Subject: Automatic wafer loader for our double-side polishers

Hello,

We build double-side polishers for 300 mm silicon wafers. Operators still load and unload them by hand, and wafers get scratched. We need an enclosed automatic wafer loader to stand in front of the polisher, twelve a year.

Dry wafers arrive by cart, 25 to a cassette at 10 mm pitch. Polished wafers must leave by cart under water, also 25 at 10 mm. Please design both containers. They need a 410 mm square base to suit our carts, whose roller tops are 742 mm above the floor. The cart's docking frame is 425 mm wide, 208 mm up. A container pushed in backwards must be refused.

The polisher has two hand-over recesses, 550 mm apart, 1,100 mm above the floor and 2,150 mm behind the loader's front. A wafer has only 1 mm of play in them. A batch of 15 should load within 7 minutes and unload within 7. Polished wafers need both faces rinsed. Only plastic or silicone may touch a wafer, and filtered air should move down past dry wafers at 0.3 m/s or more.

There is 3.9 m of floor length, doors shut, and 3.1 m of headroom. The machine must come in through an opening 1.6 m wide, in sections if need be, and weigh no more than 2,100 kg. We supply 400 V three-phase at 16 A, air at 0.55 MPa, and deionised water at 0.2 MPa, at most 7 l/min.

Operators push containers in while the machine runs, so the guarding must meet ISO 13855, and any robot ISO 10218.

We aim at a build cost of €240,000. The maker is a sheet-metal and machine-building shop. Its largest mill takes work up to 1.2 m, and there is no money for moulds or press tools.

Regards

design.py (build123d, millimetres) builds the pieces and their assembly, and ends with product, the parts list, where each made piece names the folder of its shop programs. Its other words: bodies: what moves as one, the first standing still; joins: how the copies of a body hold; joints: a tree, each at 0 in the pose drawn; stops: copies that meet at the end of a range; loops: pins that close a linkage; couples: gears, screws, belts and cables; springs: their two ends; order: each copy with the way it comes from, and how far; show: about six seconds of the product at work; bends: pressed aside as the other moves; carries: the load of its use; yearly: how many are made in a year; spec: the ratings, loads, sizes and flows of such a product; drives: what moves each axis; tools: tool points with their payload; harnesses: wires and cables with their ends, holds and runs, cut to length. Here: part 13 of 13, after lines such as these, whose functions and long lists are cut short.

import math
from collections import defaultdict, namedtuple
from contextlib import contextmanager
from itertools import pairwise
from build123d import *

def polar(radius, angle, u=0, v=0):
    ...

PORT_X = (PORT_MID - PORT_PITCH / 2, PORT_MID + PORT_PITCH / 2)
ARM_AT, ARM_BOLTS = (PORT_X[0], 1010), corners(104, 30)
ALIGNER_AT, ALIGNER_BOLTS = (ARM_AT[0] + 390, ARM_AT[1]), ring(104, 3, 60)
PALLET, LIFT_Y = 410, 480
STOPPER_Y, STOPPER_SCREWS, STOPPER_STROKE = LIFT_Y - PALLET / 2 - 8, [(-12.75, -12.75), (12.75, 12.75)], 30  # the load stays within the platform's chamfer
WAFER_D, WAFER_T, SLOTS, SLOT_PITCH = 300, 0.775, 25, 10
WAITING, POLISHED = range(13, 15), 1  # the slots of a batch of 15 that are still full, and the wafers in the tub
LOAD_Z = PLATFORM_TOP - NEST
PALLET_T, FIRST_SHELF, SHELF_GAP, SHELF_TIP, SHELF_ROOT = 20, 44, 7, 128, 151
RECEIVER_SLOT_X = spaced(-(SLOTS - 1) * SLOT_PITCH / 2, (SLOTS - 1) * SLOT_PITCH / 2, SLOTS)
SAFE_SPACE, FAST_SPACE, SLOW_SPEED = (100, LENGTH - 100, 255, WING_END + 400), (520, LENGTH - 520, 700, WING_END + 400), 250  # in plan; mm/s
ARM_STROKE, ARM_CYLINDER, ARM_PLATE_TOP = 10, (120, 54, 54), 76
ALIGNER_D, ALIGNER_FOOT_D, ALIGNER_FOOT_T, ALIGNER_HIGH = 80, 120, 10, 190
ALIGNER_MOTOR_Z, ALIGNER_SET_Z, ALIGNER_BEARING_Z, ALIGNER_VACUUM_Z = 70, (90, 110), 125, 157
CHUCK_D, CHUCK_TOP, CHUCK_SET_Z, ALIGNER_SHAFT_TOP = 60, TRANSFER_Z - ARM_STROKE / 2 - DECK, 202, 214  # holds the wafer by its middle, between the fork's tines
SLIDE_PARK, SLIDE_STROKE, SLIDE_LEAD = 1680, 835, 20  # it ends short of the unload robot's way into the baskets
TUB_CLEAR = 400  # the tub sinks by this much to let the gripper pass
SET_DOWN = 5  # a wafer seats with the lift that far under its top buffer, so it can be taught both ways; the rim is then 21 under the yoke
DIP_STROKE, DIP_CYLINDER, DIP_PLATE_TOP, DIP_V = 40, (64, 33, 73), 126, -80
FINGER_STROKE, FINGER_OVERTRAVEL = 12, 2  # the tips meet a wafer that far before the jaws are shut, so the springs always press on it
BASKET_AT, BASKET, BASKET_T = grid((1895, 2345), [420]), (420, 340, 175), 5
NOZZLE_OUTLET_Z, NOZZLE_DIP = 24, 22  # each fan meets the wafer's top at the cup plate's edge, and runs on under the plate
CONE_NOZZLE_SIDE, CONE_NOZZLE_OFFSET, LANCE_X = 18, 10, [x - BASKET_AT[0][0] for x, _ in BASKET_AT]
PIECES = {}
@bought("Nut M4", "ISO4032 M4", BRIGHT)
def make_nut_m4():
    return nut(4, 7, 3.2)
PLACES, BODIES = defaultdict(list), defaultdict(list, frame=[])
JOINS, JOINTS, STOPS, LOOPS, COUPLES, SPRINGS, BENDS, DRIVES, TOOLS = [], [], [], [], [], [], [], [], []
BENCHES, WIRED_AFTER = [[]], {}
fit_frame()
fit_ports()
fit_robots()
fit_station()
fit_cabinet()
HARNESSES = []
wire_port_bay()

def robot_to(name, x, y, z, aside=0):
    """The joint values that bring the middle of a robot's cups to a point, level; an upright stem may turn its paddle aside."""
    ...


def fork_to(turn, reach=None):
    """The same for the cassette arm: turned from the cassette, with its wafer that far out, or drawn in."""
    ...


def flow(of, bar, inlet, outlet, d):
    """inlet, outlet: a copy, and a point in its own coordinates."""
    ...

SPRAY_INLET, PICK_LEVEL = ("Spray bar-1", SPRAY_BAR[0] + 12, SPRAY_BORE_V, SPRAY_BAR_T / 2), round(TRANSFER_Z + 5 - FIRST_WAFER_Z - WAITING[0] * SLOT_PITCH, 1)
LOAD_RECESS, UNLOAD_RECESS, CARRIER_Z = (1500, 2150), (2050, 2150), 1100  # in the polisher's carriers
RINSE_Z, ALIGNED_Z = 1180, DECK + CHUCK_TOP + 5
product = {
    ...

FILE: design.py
    "pieces": PIECES, "bodies": BODIES, "joints": JOINTS, "joins": JOINS, "stops": STOPS, "loops": LOOPS, "couples": COUPLES,
    "springs": SPRINGS, "bends": BENDS, "drives": DRIVES, "tools": TOOLS, "harnesses": HARNESSES, "order": BENCHES[0],
    "show": [{"move": {"dry stopper": STOPPER_STROKE, "wet stopper": STOPPER_STROKE, "dry lift": PICK_LEVEL, "wet lift": -TUB_CLEAR,
                       **robot_to("unload", 2500, 800, 1650)}, "seconds": 0.8},
             {"move": {**fork_to(0, ARM_AT[1] - LIFT_Y), **robot_to("unload", *UNLOAD_RECESS, 1500), **robot_to("load", *ALIGNER_AT, 1500, 90)}, "seconds": 1},
             {"move": {**fork_to(0), **robot_to("unload", *UNLOAD_RECESS, CARRIER_Z), **robot_to("load", *ALIGNER_AT, ALIGNED_Z, 90)}, "seconds": 0.7},
             {"move": {**fork_to(90), **robot_to("unload", 2000, 1800, 1600), **robot_to("load", *ALIGNER_AT, 1500, 90)}, "seconds": 0.7},
             {"move": {**fork_to(90, ALIGNER_AT[0] - ARM_AT[0]), **robot_to("unload", *BASKET_AT[1], 1450), **robot_to("load", *LOAD_RECESS, 1400),
                       "wet slide": PORT_X[1] + RECEIVER_SLOT_X[-POLISHED - 1] - SLIDE_PARK}, "seconds": 1.4},
             {"move": {"arm lift": -ARM_STROKE / 2, "aligner": 360, "wet lift": -SET_DOWN, "gripper dip": -DIP_STROKE,
                       "rear finger": FINGER_STROKE, "front finger": FINGER_STROKE, **robot_to("load", *LOAD_RECESS, CARRIER_Z),
                       **robot_to("unload", *BASKET_AT[1], RINSE_Z)}, "seconds": 1.2},
             {"move": {**robot_to("load", *LOAD_RECESS, 1400), **robot_to("unload", *BASKET_AT[1], 1450), "gripper dip": 0}, "seconds": 0.7}],
    "carries": [{"on": ["Lift platform-2"], "newtons": 600}],
    "spec": {"wafer": WAFER_D, "volts": 400, "watts": 6000, "bar": 5.5, "range_c": [20, 25], "meets": ["deionised water"],
             "grams": 1750000,
             "robot_space": {"safe": SAFE_SPACE, "fast": FAST_SPACE, "slow_mm_s": SLOW_SPEED},
             "mates": [["Wafer-1", "wafer 300"], ["Cassette comb-1", "wafer slots 300", [PORT_X[0], LIFT_Y, LOAD_Z + PALLET_T], [0, 0, 1]], ["Fan case-1", "FFU"]],
             "wetted": ["Drip tray-1", "Drip apron-1", "Drip gutter-1", "Drain spigot-1", "Drain hose-1", "Spray bar-1", "Spray lance-1", "Rinse basket-1",
                        "Rinse basket-2", "Tub floor-1", "Wet receiver-1", "Gripper finger-1", "Finger tip-1"],
             "flows": [flow("air", 5.5, ("Bulkhead fitting-1", 0, 0, 22), ("Bulkhead fitting-1", 0, 0, -22), 7),
                       flow("water", 2, SPRAY_INLET, ("Spray nozzle-4", 0, *polar(5, -NOZZLE_DIP, 0, NOZZLE_OUTLET_Z)), 1.5),
                       flow("water", 2, SPRAY_INLET, ("Cone nozzle-2", 0, CONE_NOZZLE_OFFSET, CONE_NOZZLE_SIDE / 2 + 4), 1.5),
                       flow("water", 0, ("Drain spigot-1", 0, 0, 3), ("Drain union-1", 0, 0, 55), 20),
                       flow("air", -0.6, ("Aligner housing-1", 0, 0, CHUCK_TOP - 3), ("Aligner housing-1", ALIGNER_D / 2 - 6, 0, ALIGNER_VACUUM_Z), 2)]},
}
